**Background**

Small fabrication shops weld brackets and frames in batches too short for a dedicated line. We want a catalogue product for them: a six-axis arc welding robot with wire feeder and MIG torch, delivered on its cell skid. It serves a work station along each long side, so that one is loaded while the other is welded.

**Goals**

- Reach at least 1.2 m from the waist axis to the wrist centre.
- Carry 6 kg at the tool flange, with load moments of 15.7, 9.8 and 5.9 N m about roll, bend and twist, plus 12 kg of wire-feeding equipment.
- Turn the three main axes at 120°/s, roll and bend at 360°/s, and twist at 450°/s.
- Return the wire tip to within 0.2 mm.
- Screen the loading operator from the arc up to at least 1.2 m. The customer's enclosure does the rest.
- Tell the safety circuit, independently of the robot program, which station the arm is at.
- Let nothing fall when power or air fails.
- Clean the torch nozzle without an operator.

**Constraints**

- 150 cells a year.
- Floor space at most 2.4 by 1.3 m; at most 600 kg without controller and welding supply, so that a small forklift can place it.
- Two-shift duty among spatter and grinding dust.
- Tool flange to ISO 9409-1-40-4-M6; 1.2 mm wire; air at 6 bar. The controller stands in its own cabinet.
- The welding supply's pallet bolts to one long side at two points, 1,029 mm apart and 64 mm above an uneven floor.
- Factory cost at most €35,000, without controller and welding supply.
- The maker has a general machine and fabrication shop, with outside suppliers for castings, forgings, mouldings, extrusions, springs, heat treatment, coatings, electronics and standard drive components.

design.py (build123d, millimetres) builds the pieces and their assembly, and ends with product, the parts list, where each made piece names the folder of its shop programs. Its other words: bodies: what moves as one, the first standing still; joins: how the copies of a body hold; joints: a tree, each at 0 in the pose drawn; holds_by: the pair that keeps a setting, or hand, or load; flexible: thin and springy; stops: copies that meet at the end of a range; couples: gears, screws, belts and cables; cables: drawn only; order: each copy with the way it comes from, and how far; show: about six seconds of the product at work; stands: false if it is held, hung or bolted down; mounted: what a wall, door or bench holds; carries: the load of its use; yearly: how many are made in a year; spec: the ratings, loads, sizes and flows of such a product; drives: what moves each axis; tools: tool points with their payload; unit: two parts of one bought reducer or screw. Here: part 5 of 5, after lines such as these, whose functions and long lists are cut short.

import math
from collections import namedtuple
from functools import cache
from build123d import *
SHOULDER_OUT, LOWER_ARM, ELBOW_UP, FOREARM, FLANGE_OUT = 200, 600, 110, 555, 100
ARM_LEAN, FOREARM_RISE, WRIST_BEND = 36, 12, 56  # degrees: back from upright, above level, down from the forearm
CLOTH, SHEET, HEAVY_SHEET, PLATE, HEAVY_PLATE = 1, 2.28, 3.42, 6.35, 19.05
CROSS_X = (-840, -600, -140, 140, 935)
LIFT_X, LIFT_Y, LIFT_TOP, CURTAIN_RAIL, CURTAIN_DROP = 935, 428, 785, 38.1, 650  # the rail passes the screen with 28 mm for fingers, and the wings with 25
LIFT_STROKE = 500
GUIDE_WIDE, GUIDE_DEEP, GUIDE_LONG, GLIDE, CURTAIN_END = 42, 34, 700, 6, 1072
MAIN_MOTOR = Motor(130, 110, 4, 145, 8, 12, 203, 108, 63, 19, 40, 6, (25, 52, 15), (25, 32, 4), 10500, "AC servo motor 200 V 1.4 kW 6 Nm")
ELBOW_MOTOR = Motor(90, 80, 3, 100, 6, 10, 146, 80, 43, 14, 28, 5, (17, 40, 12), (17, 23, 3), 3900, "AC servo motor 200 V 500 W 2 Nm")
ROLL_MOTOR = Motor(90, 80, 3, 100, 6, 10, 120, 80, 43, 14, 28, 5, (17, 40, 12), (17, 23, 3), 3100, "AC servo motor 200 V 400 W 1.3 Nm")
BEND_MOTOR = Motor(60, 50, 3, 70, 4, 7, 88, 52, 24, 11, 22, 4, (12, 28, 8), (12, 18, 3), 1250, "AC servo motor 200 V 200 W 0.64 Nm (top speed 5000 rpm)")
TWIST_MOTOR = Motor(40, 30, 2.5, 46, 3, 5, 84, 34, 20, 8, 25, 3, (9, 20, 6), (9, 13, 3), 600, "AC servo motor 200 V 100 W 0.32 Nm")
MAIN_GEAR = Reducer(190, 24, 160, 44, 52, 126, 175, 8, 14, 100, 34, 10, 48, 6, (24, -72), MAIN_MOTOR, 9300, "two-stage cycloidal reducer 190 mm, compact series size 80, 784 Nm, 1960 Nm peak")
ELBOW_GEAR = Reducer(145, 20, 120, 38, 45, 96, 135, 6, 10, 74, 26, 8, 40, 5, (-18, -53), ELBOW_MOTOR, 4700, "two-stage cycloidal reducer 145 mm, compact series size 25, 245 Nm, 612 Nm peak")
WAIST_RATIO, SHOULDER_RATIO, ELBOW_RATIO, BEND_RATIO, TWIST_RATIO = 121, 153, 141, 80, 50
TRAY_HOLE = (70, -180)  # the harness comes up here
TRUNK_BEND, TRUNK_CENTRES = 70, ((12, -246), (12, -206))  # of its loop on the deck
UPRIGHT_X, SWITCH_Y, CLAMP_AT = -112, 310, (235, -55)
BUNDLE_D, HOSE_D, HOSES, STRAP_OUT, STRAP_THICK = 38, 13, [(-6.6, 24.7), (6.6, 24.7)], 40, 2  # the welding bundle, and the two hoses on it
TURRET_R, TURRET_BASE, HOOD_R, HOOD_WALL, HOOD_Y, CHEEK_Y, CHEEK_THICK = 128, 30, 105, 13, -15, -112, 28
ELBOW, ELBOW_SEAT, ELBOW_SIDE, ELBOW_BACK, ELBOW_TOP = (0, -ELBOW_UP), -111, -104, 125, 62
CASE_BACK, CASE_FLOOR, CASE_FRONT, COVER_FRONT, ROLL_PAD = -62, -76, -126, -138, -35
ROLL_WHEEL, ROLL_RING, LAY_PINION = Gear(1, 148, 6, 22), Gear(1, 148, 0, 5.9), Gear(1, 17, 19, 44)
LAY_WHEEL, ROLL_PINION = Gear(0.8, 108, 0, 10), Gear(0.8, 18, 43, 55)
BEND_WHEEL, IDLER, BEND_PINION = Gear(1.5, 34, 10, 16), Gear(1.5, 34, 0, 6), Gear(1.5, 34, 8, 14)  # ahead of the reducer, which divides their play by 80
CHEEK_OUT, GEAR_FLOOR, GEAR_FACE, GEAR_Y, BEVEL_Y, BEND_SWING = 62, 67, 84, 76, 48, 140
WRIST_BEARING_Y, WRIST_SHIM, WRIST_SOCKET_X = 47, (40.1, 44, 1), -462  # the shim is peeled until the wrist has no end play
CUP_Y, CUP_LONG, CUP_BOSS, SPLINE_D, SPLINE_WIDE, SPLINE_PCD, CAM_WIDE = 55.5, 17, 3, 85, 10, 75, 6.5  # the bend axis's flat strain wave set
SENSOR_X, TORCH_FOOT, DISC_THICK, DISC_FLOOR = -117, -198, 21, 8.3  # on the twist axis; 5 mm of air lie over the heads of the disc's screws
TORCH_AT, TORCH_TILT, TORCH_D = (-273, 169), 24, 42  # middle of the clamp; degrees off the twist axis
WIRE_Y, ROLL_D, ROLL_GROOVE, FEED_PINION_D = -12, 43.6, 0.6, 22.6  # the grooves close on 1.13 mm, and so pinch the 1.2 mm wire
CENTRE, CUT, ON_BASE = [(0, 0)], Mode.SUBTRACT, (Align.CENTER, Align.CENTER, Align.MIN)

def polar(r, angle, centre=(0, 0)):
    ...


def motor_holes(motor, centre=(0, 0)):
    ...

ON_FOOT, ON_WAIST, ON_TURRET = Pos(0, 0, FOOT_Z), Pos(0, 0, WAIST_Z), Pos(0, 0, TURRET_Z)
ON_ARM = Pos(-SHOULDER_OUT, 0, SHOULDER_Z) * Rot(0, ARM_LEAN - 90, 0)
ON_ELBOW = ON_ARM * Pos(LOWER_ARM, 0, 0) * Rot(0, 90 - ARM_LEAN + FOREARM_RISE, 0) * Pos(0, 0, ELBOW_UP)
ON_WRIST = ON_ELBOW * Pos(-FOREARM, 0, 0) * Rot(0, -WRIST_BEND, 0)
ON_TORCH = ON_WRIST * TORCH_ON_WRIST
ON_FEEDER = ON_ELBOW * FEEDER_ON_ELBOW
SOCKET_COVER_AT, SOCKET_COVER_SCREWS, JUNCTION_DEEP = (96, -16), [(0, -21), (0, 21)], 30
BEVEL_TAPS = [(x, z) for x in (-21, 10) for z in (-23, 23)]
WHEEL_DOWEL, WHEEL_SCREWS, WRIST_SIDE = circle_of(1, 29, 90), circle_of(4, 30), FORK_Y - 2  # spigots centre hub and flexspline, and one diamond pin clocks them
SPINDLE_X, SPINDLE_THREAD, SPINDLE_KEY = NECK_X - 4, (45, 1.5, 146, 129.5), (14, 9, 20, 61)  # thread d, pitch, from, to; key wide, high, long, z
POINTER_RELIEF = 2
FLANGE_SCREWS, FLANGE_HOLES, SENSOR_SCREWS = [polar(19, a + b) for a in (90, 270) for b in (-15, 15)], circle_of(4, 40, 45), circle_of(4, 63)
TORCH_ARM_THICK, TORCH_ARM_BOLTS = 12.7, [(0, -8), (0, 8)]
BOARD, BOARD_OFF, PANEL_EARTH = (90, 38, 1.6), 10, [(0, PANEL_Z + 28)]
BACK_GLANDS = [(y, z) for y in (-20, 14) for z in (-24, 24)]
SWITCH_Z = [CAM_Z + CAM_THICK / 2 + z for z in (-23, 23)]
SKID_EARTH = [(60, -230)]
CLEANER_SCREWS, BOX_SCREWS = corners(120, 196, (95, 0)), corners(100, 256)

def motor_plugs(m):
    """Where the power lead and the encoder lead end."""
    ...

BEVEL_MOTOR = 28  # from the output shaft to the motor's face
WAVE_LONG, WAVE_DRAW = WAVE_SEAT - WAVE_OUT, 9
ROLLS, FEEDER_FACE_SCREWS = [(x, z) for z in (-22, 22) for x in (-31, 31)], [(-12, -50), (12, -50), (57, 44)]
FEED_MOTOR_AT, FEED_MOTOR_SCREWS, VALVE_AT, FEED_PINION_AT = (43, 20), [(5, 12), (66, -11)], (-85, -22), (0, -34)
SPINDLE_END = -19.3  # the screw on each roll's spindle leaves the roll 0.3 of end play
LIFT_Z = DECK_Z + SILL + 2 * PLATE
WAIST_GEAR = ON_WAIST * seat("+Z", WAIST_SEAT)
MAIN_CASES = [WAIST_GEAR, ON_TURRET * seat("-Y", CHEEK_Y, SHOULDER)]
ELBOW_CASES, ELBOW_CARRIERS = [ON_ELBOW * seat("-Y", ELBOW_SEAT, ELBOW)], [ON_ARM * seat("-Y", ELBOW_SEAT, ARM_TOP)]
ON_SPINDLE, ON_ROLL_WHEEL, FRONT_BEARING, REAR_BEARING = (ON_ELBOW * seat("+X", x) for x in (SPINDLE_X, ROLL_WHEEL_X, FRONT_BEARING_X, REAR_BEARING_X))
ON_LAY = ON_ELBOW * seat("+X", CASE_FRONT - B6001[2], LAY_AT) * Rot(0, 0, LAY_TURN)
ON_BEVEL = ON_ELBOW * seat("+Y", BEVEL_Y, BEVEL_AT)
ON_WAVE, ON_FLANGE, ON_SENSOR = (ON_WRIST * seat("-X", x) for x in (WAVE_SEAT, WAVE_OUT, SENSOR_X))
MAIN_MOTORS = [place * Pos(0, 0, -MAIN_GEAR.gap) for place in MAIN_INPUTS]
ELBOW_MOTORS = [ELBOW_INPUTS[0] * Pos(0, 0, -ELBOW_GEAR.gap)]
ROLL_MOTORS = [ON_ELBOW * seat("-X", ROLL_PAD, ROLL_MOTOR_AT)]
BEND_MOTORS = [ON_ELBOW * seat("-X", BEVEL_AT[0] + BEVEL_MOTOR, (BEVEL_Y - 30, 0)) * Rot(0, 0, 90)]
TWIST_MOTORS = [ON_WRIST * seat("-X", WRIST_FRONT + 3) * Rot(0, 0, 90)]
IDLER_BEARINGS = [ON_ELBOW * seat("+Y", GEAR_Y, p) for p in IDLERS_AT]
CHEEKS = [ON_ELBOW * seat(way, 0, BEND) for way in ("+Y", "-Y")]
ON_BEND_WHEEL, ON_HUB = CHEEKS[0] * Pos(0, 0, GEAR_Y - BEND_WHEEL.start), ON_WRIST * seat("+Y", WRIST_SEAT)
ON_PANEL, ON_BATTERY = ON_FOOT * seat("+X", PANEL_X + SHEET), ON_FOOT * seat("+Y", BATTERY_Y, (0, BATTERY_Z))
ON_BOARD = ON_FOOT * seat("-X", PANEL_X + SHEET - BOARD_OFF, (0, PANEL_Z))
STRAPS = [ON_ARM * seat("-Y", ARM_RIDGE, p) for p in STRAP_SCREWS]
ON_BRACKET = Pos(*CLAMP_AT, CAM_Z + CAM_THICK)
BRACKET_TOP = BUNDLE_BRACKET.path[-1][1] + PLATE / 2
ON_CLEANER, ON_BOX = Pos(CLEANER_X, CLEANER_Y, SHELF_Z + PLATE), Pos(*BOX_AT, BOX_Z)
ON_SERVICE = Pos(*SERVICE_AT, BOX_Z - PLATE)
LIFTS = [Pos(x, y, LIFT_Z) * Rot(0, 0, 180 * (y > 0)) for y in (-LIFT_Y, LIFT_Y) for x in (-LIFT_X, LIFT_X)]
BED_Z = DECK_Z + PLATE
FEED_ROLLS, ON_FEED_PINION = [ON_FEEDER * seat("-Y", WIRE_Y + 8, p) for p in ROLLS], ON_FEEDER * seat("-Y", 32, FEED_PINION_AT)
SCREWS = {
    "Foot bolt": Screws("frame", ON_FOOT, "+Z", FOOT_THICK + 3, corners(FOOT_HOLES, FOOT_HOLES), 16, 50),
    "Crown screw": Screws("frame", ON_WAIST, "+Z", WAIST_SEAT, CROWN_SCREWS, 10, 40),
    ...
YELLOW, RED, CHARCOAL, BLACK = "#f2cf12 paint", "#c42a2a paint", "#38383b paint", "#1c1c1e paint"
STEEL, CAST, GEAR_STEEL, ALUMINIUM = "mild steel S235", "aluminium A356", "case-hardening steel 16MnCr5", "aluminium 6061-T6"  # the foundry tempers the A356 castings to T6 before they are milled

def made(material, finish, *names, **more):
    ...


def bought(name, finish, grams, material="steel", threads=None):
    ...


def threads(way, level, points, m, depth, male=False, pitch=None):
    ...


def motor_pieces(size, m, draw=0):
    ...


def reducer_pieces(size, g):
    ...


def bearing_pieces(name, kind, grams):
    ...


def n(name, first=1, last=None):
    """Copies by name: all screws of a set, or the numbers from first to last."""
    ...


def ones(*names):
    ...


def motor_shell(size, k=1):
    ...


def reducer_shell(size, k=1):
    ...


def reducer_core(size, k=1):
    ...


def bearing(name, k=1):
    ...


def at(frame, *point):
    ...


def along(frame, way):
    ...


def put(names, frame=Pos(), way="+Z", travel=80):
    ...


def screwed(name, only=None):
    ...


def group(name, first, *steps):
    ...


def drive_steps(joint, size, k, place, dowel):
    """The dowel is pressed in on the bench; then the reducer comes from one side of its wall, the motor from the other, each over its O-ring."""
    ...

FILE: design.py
def hinge(name, on, moves, frame, way="+Z", span=None, **more):
    return {"name": name, "type": "hinge", "on": on, "moves": moves, "at": at(frame, 0, 0, 0), "axis": along(frame, way), **({"range": span} if span else {}), **more}


FEEDER, TORCH = "four-roll wire feeder with DC motor 42 V 130 W, worm gearbox and gas valve", "robot MIG torch 500 A, 22 degree neck"
LIFT = f"single-acting air cylinder 32 x {LIFT_STROKE} with piloted check valve, throttle and floating head"
BEVEL, WAVE = "right-angle spiral bevel gearbox 1:1, 60 mm, 6 arcmin", "strain wave reducer unit size 17, 50:1"
FLAT_WAVE = "flat strain wave reducer set size 25, 80:1, 44 Nm, 96 Nm peak"
FEEDER_PARTS = ones("Feeder gearbox", "Feeder plate", "Feeder lever", "Gas valve", "Feeder motor")
BODIES = {
    "frame": [],
    "curtain": [*ones("Curtain rail", "Curtain", "Curtain strip"), *n("Tube plug", 1, 2), *n("Lift rod", 1, 2)],
    "far curtain": ["Curtain rail-2", "Curtain-2", "Curtain strip-2", *n("Tube plug", 3, 4), *n("Lift rod", 3, 4)],
    "waist rotor": ["Main motor rotor-1", "Main reducer input-1"],
    "turret": [*ones("Turret", "Harness grommet", "Turret junction", "Trunk clamp", "Shoulder stop", "Cam ring", "Bundle bracket", "Bundle clamp", "Reducer dowel", "Grease nipple"), *n("Cam post", 1, 2), *n("Bundle nut", 1, 2),
               *n("Main bolt washer", 1, 6), *reducer_core("Main"), *reducer_shell("Main", 2), *motor_shell("Main", 2), "Main case ring-2", "Main motor ring-2"],
    "shoulder rotor": ["Main motor rotor-2", "Main reducer input-2"],
    "lower arm": [*ones("Lower arm", "Harness strip"), *n("Harness guard", 1, 2), *n("Buffer", 1, 2), *n("Reducer dowel", 2, 3), *n("Grease nipple", 2, 3), *reducer_core("Main", 2), *reducer_core("Elbow"),
                  *n("Main bolt washer", 7, 12), *n("Elbow bolt washer", 1, 6), *n("Bundle strap", 1, 2)],
    "elbow": [*ones("Elbow housing", "Elbow junction", "Back cover", "Cable hood", "Gear case", "Case cover", "Spindle seal", "Front bearing outer", "Rear bearing outer", "Pinion bearing outer", "Elbow case ring", "Feeder bracket", "Feeder insulator", "Gun plug"),
              *FEEDER_PARTS, *n("Feeder nut", 1, 4), *n("Insulating bush", 1, 4), *n("Feeder washer", 1, 4), *n("Lead gland", 1, 4), *n("Lead gland nut", 1, 4), *ones("Dowel", "Cover diamond pin"), *n("Lay bearing outer", 1, 2), *n("Elbow motor ring", 1, 2), "Grease nipple-4",
              *ones("Elbow stop", "Seal retainer", "Socket cover"), *reducer_shell("Elbow"), *motor_shell("Elbow"), *motor_shell("Roll")],
    "elbow rotor": ones("Elbow motor rotor", "Elbow reducer input"),
    "feeder door": ones("Feeder door"),
    "feed pinion": ones("Feed pinion"),
    **{f"feed roll {k}": [f"Feed roll-{k}"] for k in range(1, 5)},
    "roll rotor": ones("Roll motor rotor", "Roll pinion", "Pinion bearing inner"),
    "lay shaft": [*ones("Lay shaft", "Lay key", "Lay wheel"), *n("Lay bearing inner", 1, 2)],
    "forearm": [*ones("Forearm", "Gear cover", "Cable cover", "Spindle", "Spindle key", "Roll wheel", "Roll ring", "Front bearing inner", "Rear bearing inner", "Locknut", "Bevel case"), "Dowel-2", *motor_shell("Bend"),
                *ones("Bend circular spline", "Wrist sockets"), *n("Ring spring", 1, 4), *n("Ring screw", 1, 4),
                *(copy for name in ("Idler pin", "Idler spacer", "Idler bearing inner", "Wrist bearing outer", "Wrist seal") for copy in n(name, 1, 2))],
    "bend rotor": ones("Bend motor rotor", "Bevel input"),
    "bend pinion": ones("Bevel output", "Bend pinion", "Circlip"),
    "front idler": ones("Idler", "Idler bearing outer"),
    "rear idler": ["Idler-2", "Idler bearing outer-2"],
    "bend wheel": [*ones("Bend wheel", "Bend wave generator"), *n("Wheel bearing outer", 1, 2)],
    "wrist": [*ones("Wrist housing", "Bend hub", "Bend flexspline", "Stub washer", "Trunnion", "Wrist shim", "Wave adapter", "Circular spline", "Crossed roller ring", "Wheel dowel"), *motor_shell("Twist"),
              *(copy for name in ("Wrist bearing inner", "Wheel bearing inner") for copy in n(name, 1, 2))],
    "twist rotor": ones("Twist motor rotor", "Wave generator"),
    "hand": ones("Flexspline", "Tool flange", "Sensor disc", "Collision sensor", "Torch arm", "Torch clamp", "Clamp cap", "Torch body", "Torch neck", "Nozzle", "Index pin") + n("Disc washer", 1, 4) + n("Holder dowel", 1, 3) + n("Holder diamond pin", 1, 2) + ["Dowel-3"]}

WELDS = [*((f"Rail-{r}", other) for r in (1, 2) for other in (*n("Cross tube", 1, len(CROSS_X)), *n("Foot tab", 1, 2), f"Sill-{r}")),
         *((f"Dock stub-{k}", other) for k in (1, 2) for other in ("Rail-1", f"Dock plate-{k}")), *(("Bed plate-1", other) for other in (*n("Cross tube", 2, 4), *ones("Riser", "Cleaner post", "Box leg"))),
         *((f"Sill-{(k + 1) // 2}", f"{name}-{k}") for k in range(1, 5) for name in ("Post", "Lift pad")), *((f"Post-{k}", "Near screen-1" if k < 3 else "Far screen-1") for k in range(1, 5)),
         *(("Cleaner post-1", other) for other in ones("Post cap", "Cleaner shelf", "Shelf gusset")), ones("Cleaner shelf", "Shelf gusset"), ones("Riser", "Riser plate"), ones("Box leg", "Box plate"), ("Box leg-2", "Box plate-2"), ("Cross tube-5", "Box leg-2"),
         ones("Near switch plate", "Switch upright"), ("Far switch plate-1", "Switch upright-2"), ones("Cam ring", "Bundle bracket"), *((f"Post-{k}", f"{name}-{k}") for k in range(1, 5) for name in ("Curtain guide", "Screen wing"))]
PRESSED = [*(("Connector panel-1", copy) for copy in n("Standoff", 1, 4)), ("Lay shaft-1", "Lay bearing inner-2"), ones("Lay shaft", "Lay wheel"),
           *(("Case cover-1", copy) for copy in ones("Spindle seal", "Front bearing outer", "Lay bearing outer", "Pinion bearing outer")),
           ones("Spindle", "Front bearing inner"), ones("Spindle", "Roll wheel"), *(("Bend wheel-1", copy) for copy in n("Wheel bearing outer", 1, 2)),
           *(("Forearm-1", f"{name}-{k}") for k in (1, 2) for name in ("Idler pin", "Wrist seal", "Wrist bearing outer")), *((f"Idler-{k}", f"Idler bearing outer-{k}") for k in (1, 2)),
           ones("Bend motor rotor", "Bevel input"),  # a keyed push fit; the gearbox's own bearing holds its input
           ones("Wrist housing", "Wheel dowel"), *(("Torch arm-1", copy) for copy in n("Holder dowel", 2, 3) + n("Holder diamond pin", 1, 2)), ones("Waist tray", "Trunk bush"),
           *zip([*n("Main reducer carrier", 1, 2), "Elbow reducer carrier-1"], n("Reducer dowel", 1, 3)),
           *(("Gear case-1", copy) for copy in ones("Rear bearing outer", "Dowel", "Cover diamond pin")), *((f"Curtain rail-{(k + 1) // 2}", f"Tube plug-{k}") for k in range(1, 5))]

ORDER = [
    {"put": ["Rail-1"]}, put(n("Cross tube", 1, len(CROSS_X)), way="+Y"), put("Rail-2", way="+Y"), put("Foot tab-1", way="-X", travel=120), put("Foot tab-2", way="+X", travel=120),
    put(n("Dock stub", 1, 2), way="-Y"), put(n("Dock plate", 1, 2), way="-Y"), put("Bed plate-1"), put([*ones("Riser", "Cleaner post"), *n("Box leg", 1, 2)]), put([*ones("Riser plate", "Post cap"), *n("Box plate", 1, 2)]),
    put("Cleaner shelf-1", way="+X"), put("Shelf gusset-1", way="+X", travel=200), put(n("Sill", 1, 2)), put(n("Lift pad", 1, 4)), put(["Post-1", "Post-3"], way="-X", travel=150), put(["Post-2", "Post-4"], way="+X", travel=150),
    put(n("Curtain guide", 1, 4), travel=GUIDE_LONG + 20), put(n("Screen wing", 1, 4)), put("Near screen-1", way="-Y"), put("Far screen-1", way="+Y"), put("Pointer-1"), screwed("Skid earth screw"), put("Junction box-1", travel=300), screwed("Box screw"),
    put("Pedestal-1"), put(n("Foot washer", 1, 4)), screwed("Foot bolt"),
    group("waist drive", "Waist tray-1", *drive_steps("Waist", "Main", 1, MAIN_CASES[0], "Reducer dowel-1")), put("@waist drive", travel=330), screwed("Crown screw"), put("Trunk bush-1", way="-Z"), put("Buffer-3"), put("Tray deck-1"), screwed("Deck screw"),
    group("panel", "Connector panel-1", put(n("Standoff", 1, 4), ON_PANEL), put([*ones("Power socket", "Panel socket"), *n("Harness gland", 1, 2)], ON_PANEL), put(["Socket nut-1", *n("Harness gland nut", 1, 2)], ON_BOARD),
          screwed("Power socket screw"), put(n("Power socket nut", 1, 4), ON_BOARD), screwed("Earth screw"), put("Earth nut-1", ON_BOARD), put("Battery board-1", ON_BOARD), screwed("Board screw")), put("@panel", ON_PANEL), screwed("Panel screw"),
    put("Battery box-1", ON_BATTERY), screwed("Battery box screw"), put(n("Cell", 1, 4), ON_BATTERY), put("Battery lid-1", ON_BATTERY), put(n("Battery screw"), ON_BATTERY, travel=30),
    put("Turret-1"), put(n("Main bolt washer", 1, 6), travel=20), screwed("Waist bolt"), put("Grease nipple-1"), screwed("Waist vent plug"), put("Harness grommet-1", way="-Y"),
    put("Turret junction-1"), screwed("Junction screw"), put("Trunk clamp-1", way="-Y"), screwed("Trunk clamp screw"),
    *drive_steps("Shoulder", "Main", 2, MAIN_CASES[1], "Reducer dowel-2"), put("Shoulder stop-1", way="-Y"), screwed("Shoulder stop screw"),
    put("Lower arm-1", way="-Y"), put(n("Main bolt washer", 7, 12), way="-Y"), screwed("Shoulder bolt"), put(n("Buffer", 1, 2), way="+Y"),
    group("gear case", "Gear case-1", put(bearing("Rear"), ON_SPINDLE)),
    group("elbow drive", "Elbow housing-1", *drive_steps("Elbow", "Elbow", 1, ELBOW_CASES[0], "Reducer dowel-3"), put("Elbow stop-1", way="-Y"), screwed("Elbow stop screw"),
          put("@gear case", ON_ELBOW, "-X"), screwed("Gear case screw"),
          put(ones("Dowel", "Cover diamond pin"), ON_ELBOW, "-X"), put("Grease nipple-4", way="-Y")), put("@elbow drive", way="+Y"), put(n("Elbow bolt washer", 1, 6), way="-Y"), screwed("Elbow bolt"), put(n("Grease nipple", 2, 3), way="-Y"), screwed("Arm vent plug"),
    group("lay gears", "Lay shaft-1", put("Lay key-1", ON_LAY, "+X"), put("Lay wheel-1", ON_LAY), put(bearing("Lay", 2), ON_LAY)), put("@lay gears", ON_ELBOW, "-X"),
    group("roll motor", [*motor_shell("Roll"), "Roll motor rotor-1"], put("Roll pinion-1", ON_ELBOW, "-X"), screwed("Pinion set screw")),
    group("bend drive", ones("Bevel case", "Bevel output", "Bevel input"), put([*motor_shell("Bend"), "Bend motor rotor-1"], ON_ELBOW, "+X"), screwed("Bend motor screw")),
    group("twist drive", "Wave adapter-1", put([*motor_shell("Twist"), "Twist motor rotor-1"], ON_WRIST, "+X"), screwed("Twist motor screw"), put("Wave generator-1", ON_WAVE), screwed("Twist draw screw")),
    group("wrist", "Wrist housing-1", put("@twist drive", ON_WAVE, travel=130), put(ones("Circular spline", "Crossed roller ring", "Flexspline"), ON_WAVE), screwed("Wave unit screw"),
          put("Tool flange-1", ON_WAVE), screwed("Flange screw")),
    *(group(f"idler {k}", f"Idler-{k}", put(bearing("Idler", k), way="-Y")) for k in (1, 2)),
    group("bend input", "Bend wheel-1", put(bearing("Wheel", 1), way="-Y"), put(bearing("Wheel", 2), way="+Y"), put("Bend wave generator-1", way="-Y"), screwed("Bend wheel screw")),
    group("case cover", "Case cover-1", put(bearing("Front"), ON_SPINDLE, "-Z"), put(bearing("Lay"), ON_SPINDLE), put(bearing("Pinion"), ON_SPINDLE), put("Spindle seal-1", ON_SPINDLE, "-Z"),
          put("Seal retainer-1", ON_SPINDLE, "-Z"), screwed("Retainer screw", ["Retainer screw-1", *n("Retainer screw", 3)])),
    group("split wheel", "Roll wheel-1", put(n("Ring spring", 1, 4), ON_SPINDLE, "-Z"), put("Roll ring-1", ON_SPINDLE, "-Z"), put(n("Ring screw", 1, 4), ON_SPINDLE, "-Z")),
    group("forearm", "Forearm-1", put("@bend drive", way="-Y", travel=160), screwed("Bevel screw"), put("Bend pinion-1", way="+Y"), put("Circlip-1", way="+Y"),
          *(step for k in (1, 2) for step in (put(f"Wrist seal-{k}", CHEEKS[k - 1]), put(bearing("Wrist", k), CHEEKS[k - 1]))),
          put("@wrist", ON_ELBOW, "-X", 160), put("Wrist shim-1", way="-Y"), put("Trunnion-1", way="-Y"), screwed("Trunnion screw"), put("Wrist sockets-1", way="-Y"), screwed("Wrist socket screw"),
          put("Bend hub-1", way="+Y"), put("Wheel dowel-1", way="+Y"), put("Bend flexspline-1", way="+Y"), screwed("Bend hub screw"), put("Bend circular spline-1", way="+Y"), screwed("Spline screw"),
          put("@bend input", way="+Y"), put("Stub washer-1", way="+Y"), screwed("Stub screw"),
          put(n("Idler spacer", 1, 2), way="+Y"), put("@idler 1", way="+Y"), put("@idler 2", way="+Y"), put(n("Idler pin", 1, 2), way="+Y"), put("Dowel-2", ON_SPINDLE), put("Spindle-1", ON_SPINDLE), screwed("Neck screw"),
          put("@case cover", ON_SPINDLE, travel=150), put("Spindle key-1", ON_SPINDLE, "+X", 20), put("@split wheel", ON_SPINDLE, travel=120)),
    put("@forearm", ON_ELBOW, "-X", 130),  # the case shuts on slip fits only, and the forearm still rolls aside for the driver
    screwed("Retainer screw", ["Retainer screw-2"]),  # once the setting pin is drawn out of its hole
    *(put(screw, ON_ELBOW, "-X", 32) for screw in n("Case cover screw")), screwed("Roll vent plug"), put("Locknut-1", ON_SPINDLE, travel=160),
    put("Elbow motor ring-2", ON_ELBOW, "+X"), put("@roll motor", ON_ELBOW, "+X", 220), screwed("Roll motor screw"),
    put("Gear cover-1", way="+Y"), screwed("Gear cover screw"), screwed("Grease plug"), put("Cable cover-1", way="-Y"), screwed("Cable cover screw"),
    put("Elbow junction-1", way="-Y"), screwed("Window screw"), put("Socket cover-1", way="-Y"), screwed("Socket cover screw"),
    group("back cover", "Back cover-1", put(n("Lead gland", 1, 4), ON_ELBOW, "+X"), put(n("Lead gland nut", 1, 4), ON_ELBOW, "-X")), put("@back cover", ON_ELBOW, "+X"), screwed("Back cover screw"),
    put(["Harness strip-1", *n("Harness guard", 1, 2)], way="-Y"), screwed("Harness screw"), put("Cable hood-1", ON_ELBOW), screwed("Hood screw"),
    put(n("Bundle strap", 1, 2), way="-Y"), screwed("Strap screw"),
    group("near bracket", "Near switch plate-1", put("Switch upright-1")), group("far bracket", "Far switch plate-1", put("Switch upright-2")), put("@near bracket", travel=20), put("@far bracket", travel=20),
    screwed("Switch plate screw"), put(n("Zone switch", 1, 4), way="+X"), screwed("Switch screw"),
    group("cam", "Cam ring-1", put("Bundle bracket-1")), put(n("Cam post", 1, 2)), put("@cam", way="+X", travel=200), screwed("Cam screw"), put("Bundle clamp-1"), screwed("Bundle screw"), put(n("Bundle nut", 1, 2), way="-Z", travel=20),
    group("feeder", "Feeder bracket-1", put("Feeder insulator-1", ON_FEEDER), put([*FEEDER_PARTS, *ones("Feeder door", "Feed pinion"), *n("Feed roll", 1, 4)], ON_FEEDER), screwed("Feeder screw"),
          *(put(n(name, 1, 4), ON_FEEDER, "-Z", 20) for name in ("Insulating bush", "Feeder washer", "Feeder nut")), screwed("Feeder face screw"), screwed("Feed roll screw"), screwed("Feed motor screw")),
    put("@feeder", ON_ELBOW), screwed("Feeder bracket screw"), put("Gun plug-1", ON_FEEDER, "-X"),
    put("Dowel-3", ON_WAVE), put("Sensor disc-1", ON_WAVE), put(n("Disc washer", 1, 4), ON_WAVE), screwed("Disc screw"), put("Holder dowel-1", ON_WAVE), put("Collision sensor-1", ON_WAVE), screwed("Sensor screw"),
    group("torch arm", "Torch arm-1", put(["Holder dowel-2", "Holder diamond pin-1"], ON_WAVE, "-Z"), put(["Holder dowel-3", "Holder diamond pin-2"], way="+Y")), put("@torch arm", ON_WAVE), screwed("Torch arm screw"),
    put("Torch clamp-1", way="+Y"), screwed("Lug screw"), put("Index pin-1", ON_TORCH, "-X"),
    put(ones("Torch body", "Torch neck", "Nozzle"), ON_TORCH, "-X"), put("Clamp cap-1", ON_TORCH, "-X"), screwed("Clamp screw"),
    put(ones("Cleaner case", "Cleaner head"), travel=120), screwed("Cleaner screw"), put("Junction box-2"), screwed("Service screw"),
    *(put(nut, way="-Z", travel=20) for nut in n("Box nut", 1, 8)),
    *(put([f"Lift barrel-{k}", f"Lift rod-{k}"]) for k in range(1, 5)), screwed("Lift screw"),
    group("curtain", "Curtain rail-1", put("Curtain-1", way="+Y"), put("Curtain strip-1", way="+Y"), screwed("Curtain screw"), put("Tube plug-1", way="-X"), put("Tube plug-2", way="+X")), put("@curtain", travel=600), screwed("Curtain rail screw"),
    group("far curtain", "Curtain rail-2", put("Curtain-2", way="-Y"), put("Curtain strip-2", way="-Y"), screwed("Far curtain screw"), put("Tube plug-3", way="+X"), put("Tube plug-4", way="-X")), put("@far curtain", travel=600), screwed("Far rail screw")]


def lead(d, finish, *runs):
    """A cable through runs (body, frame, point, point, ...); a fourth entry in a point gives the way that it takes there."""
    stops = [(body, Vector(at(frame, *p[:3])), along(frame, p[3]) if len(p) > 3 else None) for body, frame, *points in runs for p in points]
    legs = [(b[1] - a[1]).normalized() for a, b in zip(stops, stops[1:])]
    return {"d": d, "finish": finish, "through": [[body, list(p), way or list((legs[max(k - 1, 0)] + legs[min(k, len(legs) - 1)]).normalized())] for k, (body, p, way) in enumerate(stops)]}


def plug(body, place, m, k):
    return body, place, (*motor_plugs(m)[k], "-Y")


def shoulder_loop(a, b):
    return ("turret", ON_TURRET, (-62 - a, -135, 92 - b, "-Y")), ("lower arm", ON_ARM, (-50, -240 - b, -78 + a), (40, -236 - b, -14 + a))


def elbow_loop(a, b):
    """It has the slack to follow the elbow's window round the arm's back edge and through the way behind the arm."""
    return ("lower arm", ON_ARM, (525, -236 - b, a), (620, -268 - b, a, "+X")), ("elbow", ON_ELBOW, (-8 - a, -185, 18 + b), (-8 - a, ELBOW_SIDE - 8, 14 + b, "+Y"))


def clamped(y, z):
    return "turret", ON_BRACKET, *((x, y, BRACKET_TOP + 30 + z, "-X") for x in (40, -20))


def strapped(k, y, z):
    return "lower arm", STRAPS[k], (0, y - STRAP_OUT, z - 4, "+X")


def behind_elbow(y, z):
    """The bundle hangs free from the arm's upper strap to the feeder, and that whole length takes the elbow's turn."""
    return "elbow", ON_ELBOW, (ELBOW_BACK - 2 + z, -96, ELBOW_TOP + 28 - y, "+Y")


def trunk_loop(s):
    """From the bush round the tray's lobe to the turret's clamp, for the inner (-1) or the outer (1) trunk"""
    bush = TRAY_HOLE[0] + 8 * s, TRAY_HOLE[1]
    arc = lambda centre, *marks: [(*polar(TRUNK_BEND + 8 * s, angle, centre), z, (*polar(1, angle - 90), slope)) for angle, z, slope in marks]
    rise = [(*bush, -5, "+Z"), (*bush, 28, "+Z"), (*polar(15, -78, bush), 65, (*polar(1, -78), 1)), (*polar(52, -78, bush), 80, (*polar(1, -84), 0))]
    return (("frame", ON_WAIST, *rise, *arc(TRUNK_CENTRES[0], (-40, 72, -0.2), (-90, 63, 0), (-135, 63, 0), (-180, 63, 0))),
            ("turret", ON_WAIST, *arc(TRUNK_CENTRES[1], (-190, 68, 0.15), (-230, 77, 0.15), (-265, 81, 0))))


# The controller stands in a cabinet of its own and is left out; it plugs into the two sockets on the pedestal.
# Rail                 source                      rating            feeds
# 200 V three-phase    six-channel servo amplifier 18, 18, 9, 8, 5 and 3 A peak: the motors of waist, shoulder, elbow, roll, bend and twist (power socket, power leads);
#                                                                    the six phases of 18 A and the earth take the 23 A pins, twelve phases and twelve brake cores those of 13 A
# 24 V brakes          brake relay, stop unit      3 A               all six brakes, on two cores of each power lead
# 5 V encoders         axis control card           1.8 A             six serial encoders, one input each (signal socket, signal leads)
# 6 V back-up          four C cells                0.3 mA            the encoders' counters, through the battery board
# 24 V stop chain      stop unit, two channels     0.5 A             collision sensor (welding control lead) and zone switches (junction box); with the stop
#                                                                    buttons of panel and pendant it drops the servo contactor and the brake relay, and ends arc and wire feed
# 24 V cleaner         cell outputs                1 A               valves of the nozzle cleaner (junction box, conduit)
# 42 V and weld power  welding supply              5 A and 350 A     feeder motor, gas valve and torch (service box, welding bundle, torch cable)
# 6 bar air            cell's valves                                 curtain cylinders (service box); their check valves hold the curtain up if the air fails, and a pilot tube opens each
#                                                                    to lower it; nozzle cleaner (service box, junction box, conduit)
# Earth                controller                                    panel stud and skid, and each motor by a core of its power lead
# Mains switch and fuses are in the controller. The welding supply with its work lead, wire drum and gas bottle stands beside the cell, and is left out too.
RUBBER, WORLD = "black rubber", Pos()
CABLES = [
    lead(9, RUBBER, ("frame", ON_FOOT, (148, -30, 80, "-X"), (122, -14, 104), (128, -4, 160)), plug("frame", MAIN_MOTORS[0], MAIN_MOTOR, 0)),  # waist motor
    lead(6, RUBBER, ("frame", ON_FOOT, (150, 0, 135, "-X")), plug("frame", MAIN_MOTORS[0], MAIN_MOTOR, 1)),
    lead(4, RUBBER, ("frame", ON_FOOT, (20, 122, 175, "-Y"), (44, 86, 168), (84, 54, 150), (120, 18, 138), (150, 18, 135, "+X"))),  # battery to board
    lead(4, RUBBER, ("frame", ON_FOOT, (150, -18, 135, "-X"), (124, -4, 110), (148, 22, 94, "+X"))),  # board to signal socket
    *(lead(14, RUBBER, ("frame", ON_FOOT, (148, 24 * s, 85, "-X"), (100, 32 * s, 136, "+Z"), (150, 24 * s, 187, "+X"), (186, 24 * s, 187, "+X"), (240 + 14 * s, -50, 235), (190 + 8 * s, -160 - 10 * s, 290)), *trunk_loop(s),
           ("turret", ON_TURRET, (26, -136 - 8 * s, 7, "+X"), (54, -136 - 8 * s, 7, "+X"), (128 + 6 * s, -106 - 6 * s, 48), (150 + 8 * s, 0, 56, "+Y"), (128, 98 + 10 * s, 58), (43, 96 + 10 * s, 60, "-X")))
      for s in (-1, 1)),  # power and signal trunk; the loop on the deck pays out round the reducer as the waist turns
    lead(13, RUBBER, ("turret", ON_TURRET, (-33, 88, 58, "-X"), (-140, 100, 62)), plug("turret", MAIN_MOTORS[1], MAIN_MOTOR, 0)),  # shoulder motor
    lead(10, "grey rubber", ("turret", ON_TURRET, (-33, 106, 58, "-X"), (-135, 150, 66)), plug("turret", MAIN_MOTORS[1], MAIN_MOTOR, 1)),

    *(lead(12.5, "#2a2a2c rubber", ("turret", ON_TURRET, (5 - 8 * s, 74, 66 - 7 * t, "-Y"), (-62 - 6.5 * s, -70, 92 - 6.5 * t, "-Y")), *shoulder_loop(6.5 * s, 6.5 * t),
           ("lower arm", ON_ARM, (128, -205.5 - 6.5 * t, 14 * s, "+X"), (468, -205.5 - 6.5 * t, 14 * s, "+X")), *elbow_loop(6.5 * s, 6.5 * t),
           ("elbow", ON_ELBOW, (-8 - 6.5 * s, ELBOW_SIDE - 3 + JUNCTION_DEEP, 14 + 6.5 * t, "+Y"))) for s in (-1, 1) for t in (-1, 1)),  # up the lower arm
    *(lead(33, "#2a2a2c rubber", *loop(0, 0)) for loop in (shoulder_loop, elbow_loop)),  # the sleeves on its two loops
    *(lead(8, RUBBER, ("elbow", ON_ELBOW, (x, -62, z0, "+Y"), (100, y, z, "+X"), (150, y, z, "+X"), *over), plug("elbow", place, m, k)) for x, z0, (y, z), over, place, m, k in (
        (12, 3, BACK_GLANDS[0], [(168, -14, -62), (108, 20, -150), (44, 50, -212)], ELBOW_MOTORS[0], ELBOW_MOTOR, 0), (2, 3, BACK_GLANDS[2], [(168, 24, -62), (108, 56, -150), (44, 92, -212)], ELBOW_MOTORS[0], ELBOW_MOTOR, 1),
        (12, 25, BACK_GLANDS[1], [(176, 0, -10), (160, 50, -80), (100, 100, -122)], ROLL_MOTORS[0], ROLL_MOTOR, 0), (2, 25, BACK_GLANDS[3], [(172, 36, -4), (160, 66, -74), (130, 100, -112)], ROLL_MOTORS[0], ROLL_MOTOR, 1))),
    *(lead(5, RUBBER, ("elbow", ON_ELBOW, (x, -62, 14 + z, "+Y"), (26, -44, 8 + z), (58 + y, -22, z, "+Y"), (20, y, z, "-X")), ("forearm", ON_ELBOW, (-170, y, z, "-X"), (-215, -14, z), (-252, -32, z)), plug("forearm", BEND_MOTORS[0], BEND_MOTOR, k))
      for k, x, y, z in ((0, -6, 5, 5), (1, -6, 5, -5))),  # through the spindle to the bend motor
    *(lead(5, RUBBER, ("elbow", ON_ELBOW, (x, -62, 14 + z, "+Y"), (20, -39, 8 + z), (58 + y, -22, z, "+Y"), (20, y, z, "-X")),
           ("forearm", ON_ELBOW, (-165, y, z, "-X"), (-255, -32, 4 * z), (-340, -52, 4 * z), (WRIST_SOCKET_X + 18, -CHEEK_OUT - 9, 1.6 * z, "-X")))
      for x, y, z in ((-14, -5, 5), (-14, -5, -5))),  # and on to the wrist sockets
    *(lead(5, RUBBER, ("forearm", ON_ELBOW, (WRIST_SOCKET_X - 18, -CHEEK_OUT - 9, 1.6 * z, "-X"), (-530, -80, z * 0.8, "-X"), (-FOREARM + z / 2, -56, z * 0.8, "+Y")), plug("wrist", TWIST_MOTORS[0], TWIST_MOTOR, k))
      for k, z in ((1, 5), (0, -5))),  # the twist motor's flying leads, through the trunnion
    lead(BUNDLE_D, "#75573c rubber", ("frame", ON_SERVICE, (-30, -65, 290, "+Z")), ("frame", WORLD, (800, 60, 600), (690, 130, 220), (560, -60, 150), (700, -240, 230), (800, -190, 620), (740, -150, 880), (520, -150, 1035)), clamped(0, 0),
         ("turret", WORLD, (40, -215, 1055)), ("lower arm", ON_ARM, (90, -245, -105)), strapped(0, 0, 0), strapped(1, 0, 0),
         ("elbow", ON_ELBOW, (62, -215, -30)), behind_elbow(0, 0), ("elbow", ON_ELBOW, (128, 50, 114)), ("elbow", ON_FEEDER, (100, 170, -50, "-X"))),  # welding bundle in its leather sleeve; its loop in the skid is the slack for the waist
    *(lead(HOSE_D, RUBBER, ("frame", ON_SERVICE, (30, -65 * s, 290, "+Z")), ("frame", WORLD, (830, 100 + 8 * s, 630), (700, 165 + 8 * s, 220), (526 - 8 * s, -60, 150), (700, -275 - 8 * s, 230), (832, -196 - 8 * s, 620), (768, -150 - 8 * s, 902), (530, -150 - 8 * s, 1062)), clamped(*hose),
           ("turret", WORLD, (44, -238, 1074 + 7 * s)), ("lower arm", ON_ARM, (95, -272, -105 - 7 * s)), strapped(0, *hose), strapped(1, *hose),
           ("elbow", ON_ELBOW, (82 + 7 * s, -230, -34)), behind_elbow(*hose), ("elbow", ON_ELBOW, (154, 62, 112 + 7 * s)), ("elbow", ON_FEEDER, (100, 198, -50 + 8 * s, "-X"))) for s, hose in zip((1, -1), HOSES)),  # control lead and gas hose
    lead(TORCH_D, "#47484b rubber", ("elbow", ON_FEEDER, (-276, WIRE_Y, 0, "-X")), ("elbow", WORLD, (-345, -6, 2228, "-X")), ("hand", ON_TORCH, (0, 0, 156, "-Z"))),  # torch cable
    lead(7, RUBBER, ("hand", ON_WRIST, (-160, 0, 37, "+Z"), (-172, 0, 118)), ("hand", ON_TORCH, (34, 0, 66, "-Z"))),  # collision sensor
    *(lead(7, finish, ("elbow", ON_FEEDER, (-150, WIRE_Y + 23, z, "+Y"), (-100, 100, 48 + z), (-30, 170 + z, 30), (-20, 180 + z, -20, "-Z"))) for finish, z in (("#c23a3a plastic", 5), ("#5a9ac0 plastic", -4))),  # torch water
    lead(6, "#3a86b0 plastic", ("elbow", ON_FEEDER, (-170, WIRE_Y, -43, "-Z"), (-140, 40, -72), (-92, 100, -52), (-85, 74, -22, "-Y"))),  # gas, from valve to torch
    lead(8, RUBBER, ("elbow", ON_FEEDER, (-50, 130, -66, "-X"), (-118, 112, -66), (-142, 52, -30), (-111, 26, -22, "+X"))),  # gas, from the hose's end to the valve
    lead(5, "#2f7fd0 plastic", ("elbow", ON_FEEDER, (100, 110, -40, "+X")), ("elbow", WORLD, (345, -10, 1860), (375, -90, 1720), (352, -100, 1450), (372, -100, 1270))),
    *(lead(14, "#8c4636 rubber", ("frame", WORLD, (-34, s * SWITCH_Y, SWITCH_Z[0], "+X"), *way, (-250, 45 + s * 75, 660)), ("frame", ON_BOX, (30, s * 65, 290, "-Z")))
      for s, way in ((-1, [(10, -362, 940), (-50, -365, 880), (-170, -220, 830)]), (1, [(6, 350, 945), (-60, 322, 908), (-165, 225, 905), (-215, 150, 830)]))),  # zone switches
    *(lead(7, "#8c4636 rubber", ("frame", WORLD, (-34, s * SWITCH_Y, SWITCH_Z[1], "+X"), (-8, s * 352, 1005, "-Z"), (-34, s * (SWITCH_Y + 10), SWITCH_Z[0] + 6, "-X"))) for s in (-1, 1)),  # their second channel
    lead(12, RUBBER, ("frame", ON_BOX, (40, 112, 40, "+Y")), ("frame", WORLD, (-250, 290, 124, "+X"), (800, 290, 124, "+X")), ("frame", ON_SERVICE, (0, 112, 40, "-Y"))),  # junction box to service box
    *(lead(6, "#2f5fd0 plastic", ("frame", ON_SERVICE, (10 * s, -112, 30, "-Y")), ("frame", WORLD, *way, (s * LIFT_X, 45 - LIFT_Y, LIFT_Z + 12, "-Y")))
      for s, way in ((-1, [(900, -290, 160), (780, -380, 120, "-X"), (-780, -380, 120, "-X"), (-900, -335, 165)]), (1, []))),  # air for the curtain
    *(lead(d, "#2f5fd0 plastic", ("frame", ON_SERVICE, (x, 112, 30 + up, "+Y")), ("frame", WORLD, *way, (s * LIFT_X, LIFT_Y - 45, LIFT_Z + 12 + up, "+Y")))
      for d, y, up in ((6, 380, 0), (4, 370, 14))
      for s, x, way in ((-1, 45, [(910, y - 50, 165 + up), (780, y, 120, "-X"), (-780, y, 120, "-X"), (-900, y - 45, 165 + up)]), (1, 62, []))),  # air and pilot air for the far curtain
    lead(4, "#7fb030 plastic", ("frame", ON_FOOT, (148, -18, 90, "-X"), (132, 8, 125), (152, *PANEL_EARTH[0], "+X"))),  # earth, from the power socket to the panel's stud
    lead(5, "#7fb030 plastic", ("frame", ON_FOOT, (168, *PANEL_EARTH[0], "+X"), (204, -60, 110), (204, -150, -40), (110, -225, -270)), ("frame", WORLD, (*SKID_EARTH[0], BED_Z + 6, "-Z"))),  # and on to the skid
    lead(20, "#8d8f90 plastic", ("frame", ON_CLEANER, (60, 85, 170, "+Y")), ("frame", WORLD, (-520, -55, 980), (-600, -40, 520), (-690, 40, 190), (-680, 230, 230), (-560, 260, 400)), ("frame", ON_BOX, (-20, 112, 190, "-Y"))),  # cleaner's conduit
    *(lead(6, finish, ("frame", ON_CLEANER, (x, -115, 116, "-Z"), (x - 70, -140, 10), (x - 20, -120, -85), (218, -44, z, "+Y"))) for finish, x, z in (("#2f5fd0 plastic", 142, -80), ("grey plastic", 166, -60))),  # its air motor
    lead(10, "#2f5fd0 plastic", ("frame", ON_SERVICE, (30, 112, 40, "+Y")), ("frame", WORLD, (800, 315, 124, "-X"), (-250, 315, 124, "-X")), ("frame", ON_BOX, (10, 112, 40, "-Y"))),  # its air, which goes on through the conduit
    *(lead(4, "#2f5fd0 plastic", ("frame", ON_SERVICE, (10 * s, -112, 44, "-Y")), ("frame", WORLD, *way, (s * LIFT_X, 45 - LIFT_Y, LIFT_Z + 26, "-Y")))
      for s, way in ((-1, [(895, -282, 172), (780, -370, 120, "-X"), (-780, -370, 120, "-X"), (-900, -330, 179)]), (1, [])))]  # pilot air for the curtain's check valves

AXES = ("waist", "shoulder", "elbow", "roll", "bend", "twist")
WELD_CYCLE = [  # the six angles, seconds, arc on
    (55, -10, -5, -15, 30, 5, 0.6, False), (86, -44, -33, -36, 95, 14, 0.6, False), (89.5, -60.5, -27, -41, 102, 22, 0.4, False),  # over the screen to the near station
    (98.5, -61.5, -29.5, -43.5, 108, 23, 0.5, True), (107.5, -64, -30.5, -45, 113, 22, 0.5, True), (115, -67, -30, -45.5, 118, 21, 0.5, True), (122, -70.5, -28, -45, 121, 18, 0.5, True),  # a straight fillet
    (125.5, -76, -19, -51, 122, -23, 0.4, True), (125, -73.5, -7, -67.5, 107, -53, 0.4, True),  # round the corner
    (100, -10, 0, 0, 20, 0, 0.7, False), (-90, -10, 0, 0, 20, 0, 1.1, False), (-90, -55, -25, 35, 95, -20, 0.6, False)]  # and on to the far station

product = {
    "name": "Six-axis arc welding robot on its cell skid",
    "yearly": 150,
    "pieces": {
        **made(STEEL, CHARCOAL, "Foot tab", "Rail", "Cross tube", "Sill", "Dock stub", "Dock plate", "Post", "Near screen", "Far screen", "Bed plate", "Riser", "Riser plate", "Cleaner post",
               "Cleaner shelf", "Shelf gusset", "Box leg", "Box plate", "Lift pad", "Curtain rail", "Curtain strip", "Curtain guide", "Screen wing"),
        **made("fabric", "#52302a plastic", "Curtain"),
        **made("steel C45", "blackened steel", "Shoulder stop", "Elbow stop"),
        **made(STEEL, RED, "Near switch plate", "Far switch plate", "Switch upright", "Cam ring", "Bundle bracket"),
        **made(STEEL, YELLOW, "Harness strip", "Harness guard", "Back cover", "Cable hood", "Cam post", "Seal retainer"),
        **made(STEEL, BLACK, "Connector panel", "Feeder bracket"),
        **made("cast iron", YELLOW, "Pedestal"),
        **made(CAST, YELLOW, "Waist tray", "Turret", "Lower arm", "Elbow housing", "Gear case", "Case cover", "Forearm", "Gear cover", "Cable cover", "Wrist housing"),
        **made(GEAR_STEEL, "steel", "Roll pinion", "Lay shaft", "Lay wheel", "Roll wheel", "Roll ring", "Bend pinion", "Idler", "Bend wheel"),
        **made("alloy steel 42CrMo4", "blackened steel", "Trunnion", "Bend hub", "Tool flange", "Idler pin"),
        **made("spring steel", "steel", "Ring spring"),
        **made("alloy steel 42CrMo4", "blackened steel", "Spindle",
               threads=threads("+Z", SPINDLE_THREAD[2], CENTRE, SPINDLE_THREAD[0], SPINDLE_THREAD[2] - SPINDLE_THREAD[3], True, SPINDLE_THREAD[1])),
        **made("free-cutting steel 11SMnPb30", "steel", "Idler spacer"),
        **made("stainless steel 303", "stainless steel", "Pointer", threads=threads("+Z", -POINTER_RELIEF, CENTRE, 8, 8, True)),
        **made(STEEL, CHARCOAL, "Post cap", threads=threads("+Z", PLATE, CENTRE, 8, PLATE)),
        **made(ALUMINIUM, "aluminium", "Torch arm", "Torch clamp", "Clamp cap"),
        **made(ALUMINIUM, "black anodised aluminium", "Wave adapter"),
        **made("acetal (POM)", "black plastic", "Tray deck", "Feeder insulator"),
        **made("phenolic laminate", "black plastic", "Sensor disc"),
        **made("FR4", "green", "Battery board"),
        **motor_pieces("Main", MAIN_MOTOR, MAIN_GEAR.draw), **motor_pieces("Elbow", ELBOW_MOTOR, ELBOW_GEAR.draw),
        **motor_pieces("Roll", ROLL_MOTOR), **motor_pieces("Bend", BEND_MOTOR), **motor_pieces("Twist", TWIST_MOTOR, 3),
        **reducer_pieces("Main", MAIN_GEAR), **reducer_pieces("Elbow", ELBOW_GEAR),
        "Bevel case": bought(BEVEL, "aluminium", 420, "aluminium", threads("+Z", 0, BEVEL_TAPS, 5, 12.5) + threads("+X", BEVEL_MOTOR, motor_holes(BEND_MOTOR, (0, -30)), 4, 11)),
        "Bevel output": bought(BEVEL, "steel", 140), "Bevel input": bought(BEVEL, "steel", 45),
        "Circular spline": bought(WAVE, "blackened steel", 400), "Crossed roller ring": bought(WAVE, "chrome", 50), "Wave generator": bought(WAVE, "steel", 70),
        "Flexspline": bought(WAVE, "steel", 160, threads=threads("+Z", WAVE_LONG, FLANGE_SCREWS, 4, 10)),
        "Bend circular spline": bought(FLAT_WAVE, "blackened steel", 130), "Bend flexspline": bought(FLAT_WAVE, "steel", 30),
        "Bend wave generator": bought(FLAT_WAVE, "steel", 80, threads=threads("+Z", CAM_WIDE, WHEEL_SCREWS, 3, CAM_WIDE)),
        **bearing_pieces("Front", "angular contact ball bearing 7011, 55 x 90 x 18", 390), **bearing_pieces("Rear", "angular contact ball bearing 7009 2RS, 45 x 75 x 16", 240),
        **bearing_pieces("Wrist", "ball bearing 6808 2RS, 40 x 52 x 7", 33), "Wrist shim": bought("laminated peel shim 40 x 44 x 1, leaves of 0.025", "stainless steel", 2),
        "Stub washer": bought("large washer ISO 7093 M4", "zinc steel", 1), "Wrist sockets": bought("block of two keyed in-line sockets, 250 V 5 A", "black plastic", 25, "plastic"),
        "Ring screw": bought("shoulder screw 6 x 6 with M5 thread", "blackened steel", 5, threads=threads("+Z", 0, CENTRE, 5, 9, True)),
        **{f"{name} bearing {ring}": {"bought": kind} for name, kind in (("Lay", "BEARING 6001"), ("Pinion", "BEARING 6000"), ("Idler", "BEARING 6901"), ("Wheel", "BEARING 6800")) for ring in ("inner", "outer")},
        "Spindle seal": bought("lip seal 70 x 90 x 8", "black rubber", 20, "rubber NBR"), "Wrist seal": bought("lip seal 40 x 47 x 4", "black rubber", 4, "rubber NBR"),
        "Locknut": bought("locknut with locking insert KMK 9, M45 x 1.5", "steel", 125, threads=threads("+Z", 13, CENTRE, 45, 13, pitch=1.5)),
        "Spindle key": bought("parallel key DIN 6885 A 14 x 9 x 20", "steel", 17), "Lay key": bought("parallel key DIN 6885 A 5 x 5 x 12", "steel", 1),
        "Reducer dowel": bought("diamond dowel pin 8 x 20, hardened, shank m6", "steel", 6.5), "Dowel": {"bought": "ISO2338 6x16"}, "Foot washer": {"bought": "ISO7089 M16"}, "Disc washer": {"bought": "ISO7089 M6"},
        "Standoff": {"bought": f"STANDOFF M3x{BOARD_OFF}"},
        "Grease nipple": bought("grease nipple DIN 71412 A M6", "zinc steel", 3, threads=threads("+Z", 0, CENTRE, 6, 5.5, True)),
        "Buffer": bought("urethane stop buffer 28 x 20 on a steel core, M12 stud", "black rubber", 60, "TPU", threads("+Z", 0, CENTRE, 12, 20, True)),
        "Main bolt washer": bought("hardened washer 15 x 28 x 4", "blackened steel", 14), "Elbow bolt washer": bought("hardened washer 10.5 x 20 x 3", "blackened steel", 5),
        "Power socket": bought("keyed flanged socket MIL-DTL-5015 32-7, 7 pins of 23 A and 28 of 13 A, 250 V", "#56583c paint", 130, "aluminium"), "Power socket nut": {"bought": "ISO4032 M4"},
        "Panel socket": bought("keyed circular signal socket M32, 24 pins, 50 V 5 A", "#56583c paint", 70, "aluminium", threads("+Z", 0, CENTRE, 32, 9, True, 1.5)),
        "Socket nut": bought("thin nut M32 x 1.5", "nickel", 18, "brass", threads("+Z", 5, CENTRE, 32, 5, pitch=1.5)),
        "Harness gland": bought("cable gland M25 x 1.5", "black plastic", 20, "plastic", threads("+Z", 0, CENTRE, 25, 8, True, 1.5)),
        "Harness gland nut": bought("thin nut M25 x 1.5", "nickel", 9, "brass", threads("+Z", 4, CENTRE, 25, 4, pitch=1.5)),
        "Lead gland": bought("cable gland M16 x 1.5", "black plastic", 8, "plastic", threads("+Z", 0, CENTRE, 16, 8, True, 1.5)),
        "Lead gland nut": bought("thin nut M16 x 1.5", "nickel", 5, "brass", threads("+Z", 4, CENTRE, 16, 4, pitch=1.5)),
        "Battery box": bought("panel battery holder for 4 C cells, 6 V", "black plastic", 140, "plastic"), "Battery lid": bought("battery holder lid with contacts", "black plastic", 70, "plastic"),
        "Tube plug": bought("ribbed acetal glide plug for 38 mm square tube", "black plastic", 25, "plastic"),
        "Harness grommet": bought("grommet for a 60 mm hole in a 28 mm wall", "black rubber", 45, "rubber NBR"),
        "Insulating bush": bought("insulating shoulder bush M6", "#7a4a22 plastic", 1, "phenolic laminate"), "Feeder washer": {"bought": "ISO7089 M6"},
        "Circlip": {**bought("circlip DIN 471 12 x 1", "blackened steel", 0.5, "spring steel"), "flexible": True}, "Wheel dowel": bought("diamond dowel pin 5 x 30, hardened, shank m6", "steel", 3.3),
        "Cover diamond pin": bought("diamond dowel pin 6 x 16, hardened, shank m6", "steel", 3), "Holder diamond pin": bought("diamond dowel pin 4 x 16, hardened, shank m6", "steel", 1.3),
        "Holder dowel": {"bought": "ISO2338 4x16"}, "Index pin": {"bought": "ISO2338 4x10"},
        "Cell": bought("alkaline cell C LR14 1.5 V", "copper", 68),
        "Zone switch": bought("inductive safety switch 24 V, 10 mm range on steel, with brass inserts", "#e0bc28 plastic", 90, "plastic", threads("-Z", 0, [(-9, 0), (9, 0)], 6, 12)),
        "Turret junction": bought("harness distribution box with keyed plugs", "black plastic", 300, "plastic"), "Bundle clamp": bought("hose clamp block for 38 mm and 2 x 13 mm", "grey plastic", 130, "plastic"),
        "Bundle strap": bought("cushioned loop clamp 45 mm", "black rubber", 25), "Trunk clamp": bought("twin cable clamp 2 x 14 mm on an angle foot", "black plastic", 25, "plastic"),
        "Trunk bush": bought("split strain relief bush 2 x 14 mm for a 43 mm hole", "black rubber", 30, "rubber NBR"), "Socket cover": bought("blanking hood for a panel socket", "black plastic", 8, "plastic"),
        "Elbow junction": bought("recessed harness feed-through with keyed sockets", "black plastic", 120, "plastic"),
        "Junction box": bought("steel junction box 270 x 225 x 150 with terminals", "#6a6d70 paint", 3500),
        "Cleaner case": bought("pneumatic nozzle cleaning station", "#2a8fe6 paint", 7000, threads=threads("-Z", 0, CLEANER_SCREWS, 6, 10)), "Cleaner head": bought("pneumatic nozzle cleaning station", "#77766e paint", 5000),
        "Lift barrel": bought(LIFT, "#55565a paint", 1500, "aluminium"), "Lift rod": bought(LIFT, "#55565a paint", 700, "steel", threads("+Z", LIFT_TOP - LIFT_Z, CENTRE, 8, 20)),
        "Collision sensor": bought("torch collision sensor 24 V", BLACK, 800, "aluminium", threads("+Z", SENSOR_X - TORCH_FOOT, TORCH_ARM_BOLTS, 6, 15)),
        "Torch body": bought(TORCH, "#333336 plastic", 750, "brass"), "Torch neck": bought(TORCH, "chrome", 130, "copper"), "Nozzle": bought(TORCH, "brass", 90, "brass"),
        "Gun plug": bought("torch cable's power pin and boot", "#4a4b50 plastic", 400, "brass"),
        "Feeder gearbox": bought(FEEDER, BLACK, 2900, "aluminium", threads("-Y", 12, FEEDER_FACE_SCREWS, 6, 12) + threads("+Y", 96, FEED_MOTOR_SCREWS, 5, 10)),
        "Feeder plate": bought(FEEDER, "aluminium", 1000, "aluminium", threads("-Y", SPINDLE_END, ROLLS[:2], 6, 14) + threads("+Y", 12, [VALVE_AT], 10, 12, pitch=1)),
        "Feeder lever": bought(FEEDER, BLACK, 250, "aluminium", threads("-Y", SPINDLE_END, ROLLS[2:], 6, 14)),
        "Feeder door": bought(FEEDER, "#8e8a80 plastic", 150, "plastic"), "Gas valve": bought(FEEDER, "brass", 200, "brass", threads("+Y", 12, [VALVE_AT], 10, 9, True, 1)),
        "Feeder motor": bought(FEEDER, "#8b8e92 paint", 1800), "Feed roll": bought(FEEDER, "blackened steel", 150), "Feed pinion": bought(FEEDER, "steel", 40),
        **{name: {"bought": f"{s.standard} M{s.m}x{s.length}", "finish": "blackened steel"} for name, s in SCREWS.items()},
        **{name: {"bought": "ISO7040 M6"} for name in ("Box nut", "Bundle nut", "Feeder nut", "Earth nut")}},
    "bodies": {body: [*listed, *(copy for name, s in SCREWS.items() if s.body == body for copy in n(name))] for body, listed in BODIES.items()},
    "joins": [*([*pair, "weld"] for pair in WELDS), *([*pair, "press"] for pair in PRESSED), ["Torch body-1", "Clamp cap-1", "clamp"],
              ["Gun plug-1", "Feeder plate-1", "press"]],  # the feeder's own clamp screw holds the plug
    "joints": [  # 330, 210, 300, 380, 280 and 640 degrees
        hinge("waist", "frame", "turret", WAIST_GEAR, span=[-165, 165]),
        hinge("shoulder", "turret", "lower arm", ON_ARM * Pos(0, CHEEK_Y), "+Y", [-130 - ARM_LEAN, 80 - ARM_LEAN]),
        hinge("elbow", "lower arm", "elbow", ON_ARM * Pos(LOWER_ARM, ELBOW_SEAT), "+Y", [-40, 260], after={"feeder door": 90}),  # its own harness follows all the way; the welding bundle to 150, the cell's soft limit
        hinge("roll", "elbow", "forearm", ON_ELBOW * Pos(CASE_FLOOR, 0), "+X", [-190, 190]),
        hinge("bend", "forearm", "wrist", ON_WRIST, "+Y", [WRIST_BEND - BEND_SWING, WRIST_BEND + BEND_SWING]),
        hinge("twist", "wrist", "hand", ON_WAVE * Pos(0, 0, WAVE_LONG - 9), span=[-320, 320]),
        hinge("waist rotor", "frame", "waist rotor", MAIN_MOTORS[0]), hinge("shoulder rotor", "turret", "shoulder rotor", MAIN_MOTORS[1], "-Z"),
        hinge("elbow rotor", "elbow", "elbow rotor", ELBOW_MOTORS[0]), hinge("lay shaft", "elbow", "lay shaft", ON_LAY), hinge("roll rotor", "elbow", "roll rotor", ROLL_MOTORS[0], "-Z"),
        hinge("front idler", "forearm", "front idler", IDLER_BEARINGS[0]), hinge("rear idler", "forearm", "rear idler", IDLER_BEARINGS[1]), hinge("bend pinion", "forearm", "bend pinion", ON_BEVEL),
        hinge("bend wheel", "wrist", "bend wheel", ON_BEND_WHEEL * Pos(0, 0, CAM_WIDE / 2)), hinge("bend rotor", "forearm", "bend rotor", BEND_MOTORS[0]), hinge("twist rotor", "wrist", "twist rotor", TWIST_MOTORS[0]),
        hinge("wire feed", "elbow", "feed pinion", ON_FEED_PINION * Pos(0, 0, 20)), *(hinge(f"feed roll {k}", "elbow", f"feed roll {k}", place * Pos(0, 0, 8)) for k, place in enumerate(FEED_ROLLS, 1)),
        hinge("feeder door", "elbow", "feeder door", ON_FEEDER * Pos(0, -30, -58), "-X", [0, 90], holds_by="hand"),
        *({"name": name, "type": "slide", "on": "frame", "moves": name, "at": at(lift, 0, 0, LIFT_STROKE + 50), "axis": [0, 0, 1], "range": [0, LIFT_STROKE], "holds_by": "load"}
          for name, lift in (("curtain", LIFTS[0]), ("far curtain", LIFTS[2])))],  # 960 N up at 6 bar; down by its own 80 N only
    "stops": [{"joint": joint, "at": end, "between": [f"Lift rod-{k}", f"Lift barrel-{k}"]} for joint, k in (("curtain", 1), ("far curtain", 3)) for end in (0, LIFT_STROKE)]
    + [{"joint": joint, "at": end, "between": pair} for joint, ends, pair in (  # beyond the controller's ranges
        ("waist", (-168, 168), ["Turret-1", "Buffer-3"]), ("shoulder", (-169,), ones("Lower arm", "Shoulder stop")), ("shoulder", (47,), ["Buffer-2", "Turret-1"]),
        ("elbow", (-43, 263), ones("Elbow stop", "Lower arm"))) for end in ends],
    "couples": [
        {"follows": "waist rotor", "drive": "waist", "ratio": WAIST_RATIO, "between": ones("Main reducer input", "Main reducer carrier"), "unit": True},
        {"follows": "shoulder rotor", "drive": "shoulder", "ratio": SHOULDER_RATIO, "between": ["Main reducer input-2", "Main reducer carrier-2"], "unit": True},
        {"follows": "elbow rotor", "drive": "elbow", "ratio": ELBOW_RATIO, "between": ones("Elbow reducer input", "Elbow reducer carrier"), "unit": True},
        {"follows": "lay shaft", "drive": "roll", "ratio": -ROLL_WHEEL.teeth / LAY_PINION.teeth, "between": ones("Lay shaft", "Roll wheel")},
        {"follows": "roll rotor", "drive": "lay shaft", "ratio": -LAY_WHEEL.teeth / ROLL_PINION.teeth, "between": ones("Roll pinion", "Lay wheel")},
        {"follows": "bend wheel", "drive": "bend", "ratio": -BEND_RATIO - 1, "between": ones("Bend wave generator", "Bend flexspline"), "unit": True},
        {"follows": "front idler", "drive": "bend wheel", "ratio": -BEND_WHEEL.teeth / IDLER.teeth * BEND_RATIO / (BEND_RATIO + 1), "between": ones("Idler", "Bend wheel")},  # the wheel's stub turns with the wrist
        {"follows": "rear idler", "drive": "front idler", "ratio": -1, "between": ["Idler-2", "Idler-1"]},
        {"follows": "bend pinion", "drive": "rear idler", "ratio": -IDLER.teeth / BEND_PINION.teeth, "between": ["Bend pinion-1", "Idler-2"]},
        {"follows": "bend rotor", "drive": "bend pinion", "ratio": 1, "between": ones("Bevel input", "Bevel output"), "unit": True},
        {"follows": "twist rotor", "drive": "twist", "ratio": -TWIST_RATIO, "between": ones("Wave generator", "Flexspline"), "unit": True},
        *({"follows": f"feed roll {k}", "drive": "wire feed", "ratio": -FEED_PINION_D / ROLL_D, "between": [f"Feed roll-{k}", "Feed pinion-1"], "unit": True} for k in (1, 2)),
        *({"follows": f"feed roll {k + 2}", "drive": f"feed roll {k}", "ratio": -1, "between": [f"Feed roll-{k + 2}", f"Feed roll-{k}"], "unit": True} for k in (1, 2))],
    "drives": [  # within motor torque x ratio x an efficiency of 0.75 to 0.9
        {"joint": joint, "by": [f"{size} motor stator-{k}", f"{size} motor rotor-{k}"], "rated": rated, "peak": peak, "speed": speed, "brake": True}
        for joint, size, k, rated, peak, speed in (("waist", "Main", 1, 580, 1450, 120), ("shoulder", "Main", 2, 730, 1830, 120), ("elbow", "Elbow", 1, 225, 560, 120),
                                                   ("roll", "Roll", 1, 60, 150, 360), ("bend", "Bend", 1, 28, 75, 360), ("twist", "Twist", 1, 12, 34, 450))]
    + [{"joint": "wire feed", "by": ones("Feeder gearbox", "Feed pinion"), "rated": 2.5, "peak": 5, "speed": 1700}],  # 20 m of wire a minute
    "tools": [{"on": "Tool flange-1", "at": at(ON_WRIST, -FLANGE_OUT, 0, 0), "payload_kg": 6}],
    "carries": [{"on": ["Tool flange-1"], "newtons": 60}, {"on": ["Feeder bracket-1"], "newtons": 120}],
    "cables": CABLES,
    "order": ORDER,
    "show": [{"move": {**dict(zip(AXES, angles)), **({"wire feed": 360 * (k - 2)} if welding else {}), "far curtain": LIFT_STROKE * (1 <= k <= 8)}, "seconds": seconds, "steady": welding} for k, (*angles, seconds, welding) in enumerate(WELD_CYCLE)]
    + [{"move": {"curtain": LIFT_STROKE}, "seconds": 0.6}],
    "stands": False,
    "mounted": n("Foot tab", 1, 2),
    "spec": {"mates": [["Tool flange-1", "PCD 40"]], "grams": 492000}}  # the arm's 150 kg, and an estimate of 342 kg for skid, curtains, switch gear, cleaner, feeder and torch
